We need a board that carries eight on/off signals from 24 V machine sensors into 5 V controllers, with no electrical connection between the two sides. Machine builders keep losing controller inputs to faults in the field wiring, so we'll sell them an isolation board for the cabinet, 20,000 a year. The 24 V really runs from 20.4 to 28.8 V, and a channel may draw 12 mA at most. Sensors can be sourcing or sinking, mixed on one board, so no input may share a wire with another. They switch up to 100 times a second. The controller can spare 40 mA at 5 V, and each of its inputs needs 1 mA pulled to ground. Either polarity is fine, software sorts that out. A fitter must see at a glance whether a signal has arrived and whether it has got across.

It stands on four 10 mm metal M3 standoffs, 88 x 64 mm apart, with 6 mm washers, on a steel plate. Keep it within 110 x 80 mm, and 20 mm from the lowest pin to the top. Live parts of the two sides stay 5 mm apart through air and along surfaces, counting the way through the metal it stands on. Cabinet air reaches 55 °C. Wires are 0.14 to 1.5 mm², and fitters have 0.5 x 3 mm flat drivers set to 0.4 N·m. Loosening a wire must never drop a loose part into the cabinet.

Parts and labour should stay under 30 dollars. We're a small-parts shop, metal and plastic, with a board line. Whatever grips the wires we make ourselves. Two limits: the hardenable strip we stock cracks in tight bends, and everything with leads has to go through one soldering pass, as there are no hands for bench soldering.

# The design

**Sixteen wires in, ten out**

Eight inputs that share nothing need 16 poles. The outputs can share the controller's ground, so eight signals and two supply poles make 10. All 26 in one row at 5.08 mm pitch would be 132 mm long, over the 110 mm allowed, and would put both sides next to each other. So I use two rows on opposite long edges, with the barrier between them.

The input row has to fit between two washers. Holes 88 mm apart with 6 mm washers leave 82 mm. Sixteen poles at 5.08 mm take 81.3 mm; at 7.62 mm they would take about 122 mm. That settles the pitch. The board is 96 x 72 x 1.6 mm FR-4, with the holes 4 mm from its edges.

**Crossing the barrier**

A relay isolates well, but one good for ten million operations lasts 28 hours at 100 a second. A digital isolator chip needs a supply on the sensor side, and eight separate inputs would need eight. An optocoupler runs on the signal itself. I take eight common four-legged ones, with leg rows 7.62 mm apart, and keep copper out from under them so that 6.0 mm remains between the two sides.

Each input feeds two branches: 12 kΩ with a red lamp, and 3.9 kΩ with the optocoupler's emitter. At 28.8 V they draw (28.8 − 1.9)/12 + (28.8 − 1.2)/3.9 = 9.3 mA. At 20.4 V the emitter still gets 4.9 mA. With a transfer ratio of 200%, less 15% for heat, 20% for age and 25% near saturation, the transistor sinks 5.0 mA.

On the 5 V side each output has a 5.1 kΩ pull-up, and a second red lamp with 1.5 kΩ. Together they load the transistor with about 3 mA, which leaves 2 mA for the controller. An active input gives a low output. Eight channels and a green supply lamp draw 8 × 3.05 + 2 = 26 mA. Constant-current inputs would run cooler, but plain resistors serve the cost aim. The emitter's resistor takes 27.6²/3,900 = 195 mW at 28.8 V, so it is a 1206 part rated at 250 mW.

**Gripping a thin wire**

A screw that bears on the wire is the cheapest clamp. But a turning 2 mm point pushes aside or cuts a 0.14 mm² conductor, which is only 0.42 mm across. So the screw bears on a fixed contact instead, and a cage threaded on it climbs and squeezes the wire against the contact from below. The cage travels 2.5 mm, or 5.6 turns.

The screw is M2.5. At 0.4 N·m and a friction of 0.2, the pitch, thread and point together act like a 0.47 mm lever, so the clamp pulls 400/0.47 = 850 N. The cage's floor spans 2.6 mm between its walls. Taken as a simple beam 4 mm long and 1.1 mm thick, it sees (850 × 2.6/4)/(4 × 1.1²/6) = 685 MPa. At the walls' 0.6 mm it would see 2,300 MPa. Hence 42CrMo4, hardened, with a thick floor. A friction of 0.1 would make it about 1,500 N and 1,200 MPa, so the hardness has yet to be set for that.

Folding the cage from strip is the obvious process. At this pitch the cage can be only 3.8 mm wide, as its pocket already leaves 0.4 mm of plastic at each end of a block. A leaf folded inside 0.6 mm walls is then 2.6 mm wide, and an M2.5 thread leaves 0.05 mm of metal on either side. Our hardenable strip would crack in those bends anyway. So the cage is metal injection moulded in one piece and tapped through a 1.2 mm roof, with 0.64 mm of steel beside the thread. I estimate 0.38 dollars against 0.18 folded, or 5.20 more a board. At 520,000 cages a year the mould is justified.

The contact is brass strip, 2.2 x 0.8 mm, stamped and bent in a progressive die, then plated with tin over nickel. Its arm passes through the cage. It then turns down behind the cage and returns beneath it to a solder pin on the screw's axis, so the driver's push lands over the pin. The open cage rests on that returning foot.

**One housing, thirteen times**

One long moulding for each row would need two tools. A two-pole block with dovetail ribs on one end and grooves on the other needs one, and 13 of them make both rows. This is the cost aim's main decision. The supply block is the same part in blue. The material is flame-retardant PA6. The clamp pockets open downwards, so one slide, for the wire entries, is enough.

The screw goes in from below and cannot leave at the top: its 3.8 mm head meets a collar with a 3.3 mm opening, which still passes the 3 mm blade. Undone past open, the screw rises 1.2 mm and leaves its thread, while the collar is 1.4 mm above the head. So the driver can't jack the block apart. This limits the thread's length: in a roof 2 mm thick, the screw would still be engaged when its head reached the collar.

**Assembly**

The resistors are pasted, placed and reflowed on the top face. The optocouplers and the 17 lamps, all bought, go into their holes. For each clamp, the cage slides over the contact's upturned lip and drops onto its foot, the screw is started, and all three are pressed into a housing from below until the contact meets its stop. Barbs hold it there. The finished blocks are lowered onto the board one at a time, each but a row's first over its neighbour's ribs, with the blue one last. One wave then solders every lead.

**Check against the brief**

- Size: met. 96 x 72 mm of 110 x 80; 18 mm high of 20, from 4 mm of pin below the board's top face and 14 mm of housing above it. The screws stay inside the housings, open or shut.
- Mounting: met for the holes, 3.2 mm at 88 x 64 mm. A centred 6 mm washer clears the nearest rib by 0.27 mm, which the play of washer, screw and pins can use up, so the pins need tighter holes; a 7 mm washer doesn't fit.
- Separation: open, as copper, resistors and optocouplers aren't in the model yet. The copper has to leave 6.0 mm under the optocouplers. By way of the standoffs, the input side's contacts come within 2 mm of a washer, so copper on the output side must keep at least 5 mm from the washers there. Pins end 2.4 mm under the board, so they stay 7.6 mm from the plate. The finished board has no voltage rating until it is tested.
- Input current: met, 9.3 mA of 12 at 28.8 V. Supply current: met, 26 mA of 40.
- Output: 2 mA left at 20.4 V against the 1 mA needed. This rests on assumed losses and is to be tested.
- Switching 100 times a second: to be tested; I expect some kilohertz.
- Lamps: met, one on each side of every channel.
- Mixed sensors: met, every input has two poles of its own.
- One soldering pass for leads: met; only the resistors, which have none, are reflowed before it.
- Wires and driver: met for size; the 2.5 x 2.5 mm throat passes 1.5 mm², and the collar passes the 3 mm blade but not a 3.5 mm one. Grip at 0.4 N·m is to be tested, above all the cage's thread, which is only half a diameter long.
- No loose parts: met, the screws are captive.
- Air at 55 °C: to be tested. I estimate the hottest resistor pad at about 105 °C with 28.8 V on all inputs, against FR-4's 130 °C. In air of 85 °C no margin would be left.
- Clamps made in-house: open; we must check that we can sinter and harden the cages.
- Cost: not costed, so the 30 dollars isn't shown. The cages alone take 26 × 0.38 = 9.88; the rest and the labour have to be priced. The single housing, plain resistors and common bought parts serve it; the moulded cage works against it.

Three more weak spots stay open. There is no protection against reversed inputs; each needs a series diode. There is no switching threshold, so leaky two-wire sensors are unsuitable; if customers use any, which we must ask, the inputs need one. And a wire lifted at its entry levers on the soldered pins, whose load has to be worked out.

design.py (build123d, millimetres) builds the pieces and their assembly, and ends with product, the parts list, where each made piece names the folder of its shop programs. Its other words: bodies: what moves as one, the first standing still; joins: how the copies of a body hold; joints: a tree, each at 0 in the pose drawn; holds_by: the pair that keeps a setting, or hand, or load; stops: copies that meet at the end of a range; couples: gears, screws, belts and cables; order: each copy with the way it comes from, and how far; show: about six seconds of the product at work; yearly: how many are made in a year; spec: the ratings, loads, sizes and flows of such a product.

FILE: design.py
"""Eight-channel optocoupler isolation board: 24 V signals in, 5 V logic out."""
from build123d import *

# Board
BOARD_L, BOARD_W, BOARD_T = 96, 72, 1.6
MOUNT_D, MOUNT_L, MOUNT_W = 3.2, 88, 64  # M3 clearance, ISO 273 fine; room for 6 mm washers, ISO 7092
CHANNELS, CHANNEL_PITCH = 8, 9.2
LEAD_PITCH, DIP_ROWS = 2.54, 7.62  # lead grid of DIP-4 and of 3 mm LEDs
LED_Y, RESISTOR_DX, RESISTOR_DY = 12.7, 2.9, 2.8
POWER_X, POWER_LED_Y, POWER_RESISTOR_Y = 40.8, -7.3, -13.2
INPUT_Y, OUTPUT_Y, OUTPUT_X = 30.6, -29.4, 0.9
PIN_HOLE, LED_HOLE, OPTO_HOLE = 1.7, 0.9, 0.8

# Terminal housing; the wires enter from -y, screws and pins stand on y = 0
POLE_PITCH, BLOCK_GAP = 5.08, 0.05
BLOCK_PITCH = 2 * POLE_PITCH
BLOCK_L, BLOCK_H, DRAFT = BLOCK_PITCH - BLOCK_GAP, 14, 0.5
FRONT, BACK, TOP_HALF = 5, 5.2, 3
LEDGE_Y, LEDGE_Z, LEDGE_R, SILL_Z = 3.8, 7.4, 0.7, 4.9
MOUTH_W, MOUTH_H, MOUTH_Z, THROAT_W = 3.9, 5.5, 1, 2.5
WELL_D, SLOT_W, SLOT_Y = 3.8, 1.8, 3.7
COLLAR_D, COLLAR_H, COLLAR_CONE = 3.3, 0.8, 60  # passes a 0.5 x 3 blade to ISO 2380-1
TAIL_YS, TAIL_NECK, TAIL_W, TAIL_OUT, TAIL_H = (-3.4, 3.8), 0.7, 1.1, 0.4, 5.8
TAIL_PLAY, END_PLAY, CORNER_R, SEAT_GRIP = 0.1, 0.25, 0.2, 0.08
POCKET_W, POCKET_L, CHAMBER_D, CHANNEL_W, CHANNEL_L = 4.2, 4.4, 4, 2.7, 6.4

# Contact
CONTACT_W, CONTACT_T, CONTACT_R, CONTACT_TOP, CONTACT_BACK = 2.2, 0.8, 0.65, 5.8, 4.3
LIP_FRONT, LIP_TOP, PIN_W, PIN_L, PIN_TIP, LEAD_IN = 3.1, 8, 1.2, 4, 0.6, 0.4
BARB, BARB_H, LEG_BARB_Z, LIP_BARB_Z = 0.15, 0.8, 3, 6.7

# Rising cage; wide open, it rests on the contact's foot
CAGE_W, CAGE_L, CAGE_T, CAGE_R, CAGE_DRAFT = 3.8, 4, 0.6, 0.2, 0.25
FLOOR_T, ROOF_T, GUARD_GAP = 1.1, 1.2, 0.3
STROKE, ROOF_GAP, GUARD_Z = 2.5, 0.2, 0.2  # for wires of 0.14 to 1.5 mm2
CAGE_FLOOR = CONTACT_TOP - CONTACT_T - STROKE
FOOT_TOP = CAGE_FLOOR - FLOOR_T
FLOOR_W = CAGE_W - 2 * (CAGE_T + CAGE_R)
ROOF_Z = CONTACT_TOP + ROOF_GAP
CAGE_TOP = ROOF_Z + ROOF_T

# Clamp screw; undone past open, it rises 1.2 and leaves its thread before its head reaches the collar
HEAD_D, HEAD_H, HEAD_R, KERF_W, KERF_DEPTH = 3.8, 1.5, 0.15, 0.7, 0.8
SCREW_D, SCREW_PITCH, SHANK_L, POINT = 2.5, 0.45, 4.5, 0.25  # M2.5, ISO 261
THREAD_L = SHANK_L - SCREW_PITCH
TURN = 360 * STROKE / SCREW_PITCH

# LED, 3 mm (T-1)
LED_D, LED_H, FLANGE_D, FLANGE_H, FLANGE_FLAT = 3, 5.2, 3.8, 1, 1.6
LEAD_W, LEAD_L = 0.5, 4  # cropped leads

UP = (Align.CENTER, Align.CENTER, Align.MIN)
DOWN = (Align.CENTER, Align.CENTER, Align.MAX)


def row(count, pitch, middle=0):
    """Evenly spaced x values from right to left, the way the channels are numbered."""
    return [middle + ((count - 1) / 2 - i) * pitch for i in range(count)]


# Places on the board
CHANNEL_XS = row(CHANNELS, CHANNEL_PITCH)
POLE_XS = row(2, POLE_PITCH)
MOUNTS = [(x, y) for x in row(2, MOUNT_L) for y in row(2, MOUNT_W)]
OPTOS = [(x, 0) for x in CHANNEL_XS]
INPUT_LEDS = [(x - LEAD_PITCH / 2, LED_Y) for x in CHANNEL_XS]
OUTPUT_LEDS = [(x + LEAD_PITCH / 2, -LED_Y) for x in CHANNEL_XS]
POWER_LED = (POWER_X, POWER_LED_Y)
INPUT_BLOCKS = [Pos(x, INPUT_Y) * Rot(Z=180) for x in row(CHANNELS, BLOCK_PITCH)]
SUPPLY_BLOCK, *OUTPUT_BLOCKS = [Pos(x, OUTPUT_Y) for x in row(CHANNELS // 2 + 1, BLOCK_PITCH, OUTPUT_X)]
BLOCKS = [*INPUT_BLOCKS, *OUTPUT_BLOCKS, SUPPLY_BLOCK]
POLES = [block * Pos(x, 0) for block in BLOCKS for x in POLE_XS]


def make_board():
    with BuildPart() as board:
        with BuildSketch():
            Rectangle(BOARD_L, BOARD_W)
            with Locations(MOUNTS):
                Circle(MOUNT_D / 2, mode=Mode.SUBTRACT)
            with Locations(POLES):
                Circle(PIN_HOLE / 2, mode=Mode.SUBTRACT)
            with Locations(OPTOS), GridLocations(LEAD_PITCH, DIP_ROWS, 2, 2):
                Circle(OPTO_HOLE / 2, mode=Mode.SUBTRACT)
            with Locations(*INPUT_LEDS, *OUTPUT_LEDS, POWER_LED), GridLocations(0, LEAD_PITCH, 1, 2):
                Circle(LED_HOLE / 2, mode=Mode.SUBTRACT)
        extrude(amount=BOARD_T)
    return board.part


def dovetails(x, play):
    """Plan of the two dovetails that start at an end face and point to +x."""
    neck, tip = TAIL_NECK / 2, TAIL_W / 2
    with BuildSketch() as plan:
        with Locations([(x, y) for y in TAIL_YS]):
            Polygon((-CORNER_R, -neck), (0, -neck), (TAIL_OUT, -tip), (TAIL_OUT, tip), (0, neck), (-CORNER_R, neck), align=None)
        offset(amount=play)
    return plan.sketch


def clamp_rooms():
    """The hollows that take the two clamps, open from below."""
    with BuildPart() as rooms:
        # Pockets that guide the cages
        with BuildSketch(), GridLocations(POLE_PITCH, 0, 2, 1):
            Rectangle(POCKET_W, POCKET_L)
        extrude(amount=CAGE_TOP + STROKE + END_PLAY, taper=DRAFT)
        fillet(rooms.edges().group_by(SortBy.LENGTH)[-1], CORNER_R)

        # Channels for the guards and the contacts' feet
        with BuildSketch(), GridLocations(POLE_PITCH, 0, 2, 1):
            Rectangle(CHANNEL_W, CHANNEL_L)
        extrude(amount=CONTACT_TOP, taper=DRAFT)

        # Seats for the contact's leg and lip, whose roofs set its depth, and the chamber for the screw's head
        with GridLocations(POLE_PITCH, 0, 2, 1):
            Box(CONTACT_W - SEAT_GRIP, CONTACT_BACK, CONTACT_TOP, align=(Align.CENTER, Align.MIN, Align.MIN))
            Box(CONTACT_W - SEAT_GRIP, LIP_FRONT, LIP_TOP, align=(Align.CENTER, Align.MAX, Align.MIN))
            Cylinder(CHAMBER_D / 2, BLOCK_H - COLLAR_H, align=UP)
    return rooms.part


def make_housing():
    """Two-pole terminal housing."""
    with BuildPart() as housing:
        with BuildSketch(Plane.YZ) as side:
            Polygon((-FRONT, 0), (BACK, 0), (BACK, SILL_Z), (TOP_HALF, BLOCK_H), (-TOP_HALF, BLOCK_H),
                    (-LEDGE_Y, LEDGE_Z), (-FRONT, LEDGE_Z), align=None)
            fillet(side.vertices().group_by(Axis.X)[0].sort_by(Axis.Y)[-1], LEDGE_R)
            fillet(side.vertices().group_by(Axis.Y)[-1], CORNER_R)
        extrude(amount=BLOCK_L / 2, both=True)
        with BuildSketch(), Locations((0, BACK)):
            Rectangle(BLOCK_L, 2 * (FRONT + BACK), align=(Align.CENTER, Align.MAX))
        extrude(amount=BLOCK_H, taper=DRAFT, mode=Mode.INTERSECT)

        # Ribs on the right end slide into the grooves in the next block's left end
        extrude(dovetails(BLOCK_L / 2 + BLOCK_GAP, 0), amount=TAIL_H, taper=DRAFT)
        extrude(dovetails(-BLOCK_L / 2, TAIL_PLAY), amount=TAIL_H + END_PLAY, taper=DRAFT, mode=Mode.SUBTRACT)
        add(clamp_rooms(), mode=Mode.SUBTRACT)

        for x in POLE_XS:
            # Wire entry; its throat is level with the open cage's floor
            for y, z, width, height in ((FRONT, MOUTH_Z, MOUTH_W, MOUTH_H), (LIP_FRONT, CAGE_FLOOR, THROAT_W, STROKE)):
                with BuildSketch(Plane.XZ.offset(y)), Locations((x, z)):
                    Rectangle(width, height, align=(Align.CENTER, Align.MIN))
            loft(mode=Mode.SUBTRACT)

            # Screw well; the screw comes in from below, and is captive under the collar
            with Locations((x, 0, BLOCK_H)):
                CounterSinkHole(COLLAR_D / 2, WELL_D / 2, COLLAR_H, COLLAR_CONE)

            # Rear slot, in which the contact shows
            with BuildSketch(Plane.XY.offset(SILL_Z)), Locations((x, SLOT_Y)):
                Rectangle(SLOT_W, BACK, align=(Align.CENTER, Align.MIN))
            extrude(amount=BLOCK_H, taper=-DRAFT, mode=Mode.SUBTRACT)
    return housing.part


def contact_line():
    """Middle of the contact's strip, as (y, z): lip, arm, leg, foot, pin."""
    half = CONTACT_T / 2
    lip, arm, leg, foot = half - LIP_FRONT, CONTACT_TOP - half, CONTACT_BACK - half, FOOT_TOP - half
    return [(lip, LIP_TOP), (lip, arm), (leg, arm), (leg, foot), (0, foot), (0, -PIN_L)]


def make_contact():
    """Bent strip: the arm lies in the cage, lip and leg hold in the housing, the foot returns to the pin under the screw."""
    edge = CONTACT_W / 2
    with BuildPart() as contact:
        with BuildSketch(Plane.YZ):
            with BuildLine():
                FilletPolyline(contact_line(), radius=CONTACT_R + CONTACT_T / 2)
            trace(line_width=CONTACT_T)
        extrude(amount=edge, both=True)

        # Pin, the shoulders that stand on the board, and the lip's lead-in
        with BuildSketch(Plane.XZ):
            Polygon((0, -PIN_L), (PIN_TIP / 2, -PIN_L), (PIN_W / 2, LEAD_IN - PIN_L), (PIN_W / 2, 0), (edge, 0),
                    (edge, LIP_TOP - LEAD_IN), (edge - LEAD_IN, LIP_TOP), (0, LIP_TOP), align=None)
            mirror(about=Plane.YZ)
        extrude(amount=BACK, both=True, mode=Mode.INTERSECT)

        # One pair of barbs behind the screw and one before it
        for y, z in ((CONTACT_BACK, LEG_BARB_Z), (CONTACT_T - LIP_FRONT, LIP_BARB_Z)):
            with BuildSketch(Plane.XZ.offset(-y)):
                Polygon((-edge - BARB, z), (edge + BARB, z), (edge, z + BARB_H), (-edge, z + BARB_H), align=None)
            extrude(amount=CONTACT_T)
    return contact.part


def cage_prism(width, bottom, top):
    """The cage's outside or its window, drafted from the front face to the back."""
    with BuildPart() as prism:
        with BuildSketch(Plane.ZX.offset(-CAGE_L / 2)), Locations((bottom, 0)):
            RectangleRounded(top - bottom, width, CAGE_R, align=(Align.MIN, Align.CENTER))
        extrude(amount=CAGE_L, taper=CAGE_DRAFT)
    return prism.part


def cage_window():
    """The room for the wire, the contact's arm and the screw's shank."""
    return cage_prism(CAGE_W - 2 * CAGE_T, CAGE_FLOOR, ROOF_Z)


def make_cage(tapped=True):
    """Seamless steel frame, tapped through its roof; its thick floor lifts the wire against the contact."""
    front = -CAGE_L / 2
    guard_back, guard_front = front - GUARD_GAP, front - GUARD_GAP - CAGE_T
    with BuildPart() as cage:
        add(cage_prism(CAGE_W, FOOT_TOP, CAGE_TOP))
        add(cage_window(), mode=Mode.SUBTRACT)

        # Guard that leads the wire onto the floor, and shuts the way under it as the cage rises
        with BuildSketch(Plane.YZ) as guard:
            Polygon((front, CAGE_FLOOR), (guard_front, CAGE_FLOOR), (guard_front, GUARD_Z), (guard_back, GUARD_Z),
                    (guard_back, FOOT_TOP), (front, FOOT_TOP), align=None)
            fillet(guard.vertices().group_by(Axis.X)[0].sort_by(Axis.Y)[-1], CAGE_T + CAGE_R)
            fillet(guard.vertices().sort_by_distance((guard_back, FOOT_TOP))[0], CAGE_R)
        extrude(amount=FLOOR_W / 2, both=True)
        if tapped:
            with Locations((0, 0, CAGE_TOP)):
                Hole(SCREW_D / 2, depth=CAGE_TOP - CONTACT_TOP + CONTACT_T)
    return cage.part


def make_screw():
    """Slotted cheese-head screw; its flat point bears on the contact."""
    with BuildPart() as screw:
        Cylinder(SCREW_D / 2, SHANK_L, align=UP)
        chamfer(screw.edges().sort_by(Axis.Z)[0], POINT)
        with Locations((0, 0, SHANK_L)):
            Cylinder(HEAD_D / 2, HEAD_H, align=UP)
        fillet(screw.edges().sort_by(Axis.Z)[-1], HEAD_R)
        with Locations((0, 0, SHANK_L + HEAD_H)):
            Box(HEAD_D, KERF_W, KERF_DEPTH, align=DOWN, mode=Mode.SUBTRACT)
    return screw.part


def make_led():
    """Domed lamp; the flat on its flange marks the cathode."""
    with BuildPart() as led:
        Cylinder(LED_D / 2, LED_H - LED_D / 2, align=UP)
        with Locations((0, 0, LED_H - LED_D / 2)):
            Sphere(LED_D / 2, arc_size1=0, align=UP)
        Cylinder(FLANGE_D / 2, FLANGE_H, align=UP)
        split(bisect_by=Plane.YZ.offset(-FLANGE_FLAT))
        with GridLocations(LEAD_PITCH, 0, 2, 1):
            Box(LEAD_W, LEAD_W, LEAD_L, align=DOWN)
    return led.part


if __name__ == "__main__":
    ON_BOARD = Pos(0, 0, PIN_L)
    housing, contact, cage, screw, led = make_housing(), make_contact(), make_cage(), make_screw(), make_led()
    assembly = Compound(children=[
        Pos(0, 0, PIN_L - BOARD_T) * make_board(),  # Board-1
        *[ON_BOARD * block * housing for block in INPUT_BLOCKS + OUTPUT_BLOCKS],  # Signal housing
        ON_BOARD * SUPPLY_BLOCK * housing,  # Supply housing-1
        *[ON_BOARD * pole * contact for pole in POLES],  # Contact
        *[ON_BOARD * pole * cage for pole in POLES],  # Cage
        *[ON_BOARD * pole * Pos(0, 0, CONTACT_TOP) * screw for pole in POLES],  # Clamp screw
        *[ON_BOARD * Pos(x, y) * Rot(Z=90) * led for x, y in INPUT_LEDS + OUTPUT_LEDS],  # Red LED
        ON_BOARD * Pos(*POWER_LED) * Rot(Z=-90) * led,  # Green LED-1
    ])

HOUSINGS = [f"Signal housing-{b}" for b in range(1, len(BLOCKS))] + ["Supply housing-1"]
LAMPS = [f"Red LED-{n}" for n in range(1, 2 * CHANNELS + 1)] + ["Green LED-1"]
NUMBERS = range(1, len(POLES) + 1)
AXES = {n: [pole.position.X, pole.position.Y, PIN_L + CONTACT_TOP] for n, pole in zip(NUMBERS, POLES)}


def clamp_steps(n):
    """The cage goes over the contact's lip and drops onto its foot, the screw follows, and all three enter the housing from below."""
    onto_arm = [[0, 0, STROKE - ROOF_GAP], [0, CHANNEL_L if n <= 2 * CHANNELS else -CHANNEL_L, 0]]
    return [{"group": f"clamp {n}", "steps": [{"put": [f"Contact-{n}"]}, {"put": [f"Cage-{n}"], "path": onto_arm},
                                              {"put": [f"Clamp screw-{n}"], "from": [0, 0, 1], "travel": 5}]},
            {"put": [f"@clamp {n}"], "from": [0, 0, -1], "travel": BLOCK_H}]


def block_steps(b):
    """A block is built aside, then lowered into the board over its neighbour's ribs."""
    return [{"group": f"block {b}", "steps": [{"put": [HOUSINGS[b - 1]]}, *clamp_steps(2 * b - 1), *clamp_steps(2 * b)]},
            {"put": [f"@block {b}"], "from": [0, 0, 1], "travel": 20}]


product = {
    "name": "Eight-channel optocoupler isolation board",
    "yearly": 20000,
    "pieces": {
        "Board": {"folder": "board", "material": "FR4", "finish": "green mask"},
        "Signal housing": {"folder": "housing", "material": "PA6 V0", "finish": "#5fbf85 plastic"},
        "Supply housing": {"folder": "housing", "material": "PA6 V0", "finish": "#0a8fd0 plastic"},
        "Contact": {"folder": "contact", "material": "brass C260", "finish": "tin"},
        "Cage": {"folder": "cage", "material": "alloy steel 42CrMo4", "finish": "nickel",
                 "threads": [{"male": False, "d": SCREW_D, "pitch": SCREW_PITCH, "from": [0, 0, CAGE_TOP], "to": [0, 0, ROOF_Z]}]},
        "Clamp screw": {"folder": "screw", "material": "bolt steel 23MnB4", "finish": "zinc steel",
                        "threads": [{"male": True, "d": SCREW_D, "pitch": SCREW_PITCH, "from": [0, 0, 0], "to": [0, 0, THREAD_L]}]},
        "Red LED": {"bought": "LED 3", "finish": "#e01820 led"},
        "Green LED": {"bought": "LED 3", "finish": "#10c070 led"},
    },
    "bodies": {"board": ["Board-1"],
               **{f"screw {n}": [f"Clamp screw-{n}"] for n in NUMBERS},
               **{f"cage {n}": [f"Cage-{n}"] for n in NUMBERS}},
    # Beyond the grip of their edges, the contacts hold by barbs that bite into the housing
    "joins": [*[[f"Contact-{n}", HOUSINGS[(n - 1) // 2], "press"] for n in NUMBERS],
              *[[f"Contact-{n}", "Board-1", "solder"] for n in NUMBERS],
              *[[lamp, "Board-1", "solder"] for lamp in LAMPS]],
    "joints": [*[{"name": f"tighten {n}", "type": "hinge", "on": "board", "moves": f"screw {n}", "at": AXES[n],
                  "axis": [0, 0, -1], "range": [0, TURN], "holds_by": [f"Clamp screw-{n}", f"Cage-{n}"]} for n in NUMBERS],
               *[{"name": f"rise {n}", "type": "slide", "on": "board", "moves": f"cage {n}", "at": AXES[n],
                  "axis": [0, 0, 1], "range": [0, STROKE]} for n in NUMBERS]],
    "couples": [{"follows": f"rise {n}", "drive": f"tighten {n}", "ratio": SCREW_PITCH / 360,
                 "between": [f"Cage-{n}", f"Clamp screw-{n}"]} for n in NUMBERS],
    "stops": [{"joint": f"rise {n}", "at": end, "between": [f"Cage-{n}", f"Contact-{n}"]} for n in NUMBERS for end in (0, STROKE)],
    "order": [{"put": ["Board-1"]},
              {"put": LAMPS, "from": [0, 0, 1], "travel": 10},
              *[step for b in [*range(1, CHANNELS + 1), *range(len(BLOCKS) - 1, CHANNELS, -1), len(BLOCKS)] for step in block_steps(b)]],
    "show": [{"move": {f"tighten {n}": TURN for n in NUMBERS}, "seconds": 3},
             {"light": True, "seconds": 3}],
    # Volts and watts are those of the eight inputs; the blue block takes 5 V, 26 mA
    "spec": {"volts": 24, "watts": 1.5, "size": [BOARD_L, BOARD_W, PIN_L + BLOCK_H], "grams": 60,
             "mates": [["Board-1", f"holes {MOUNT_L} x {MOUNT_W}"]],
             "work": [{"drive": "tighten 1", "by": "hand", "out": "rise 1", "travel": STROKE, "newtons": 850}],
             "loads": [{"joint": "tighten 1", "newton_metres": 0.4}]},
}
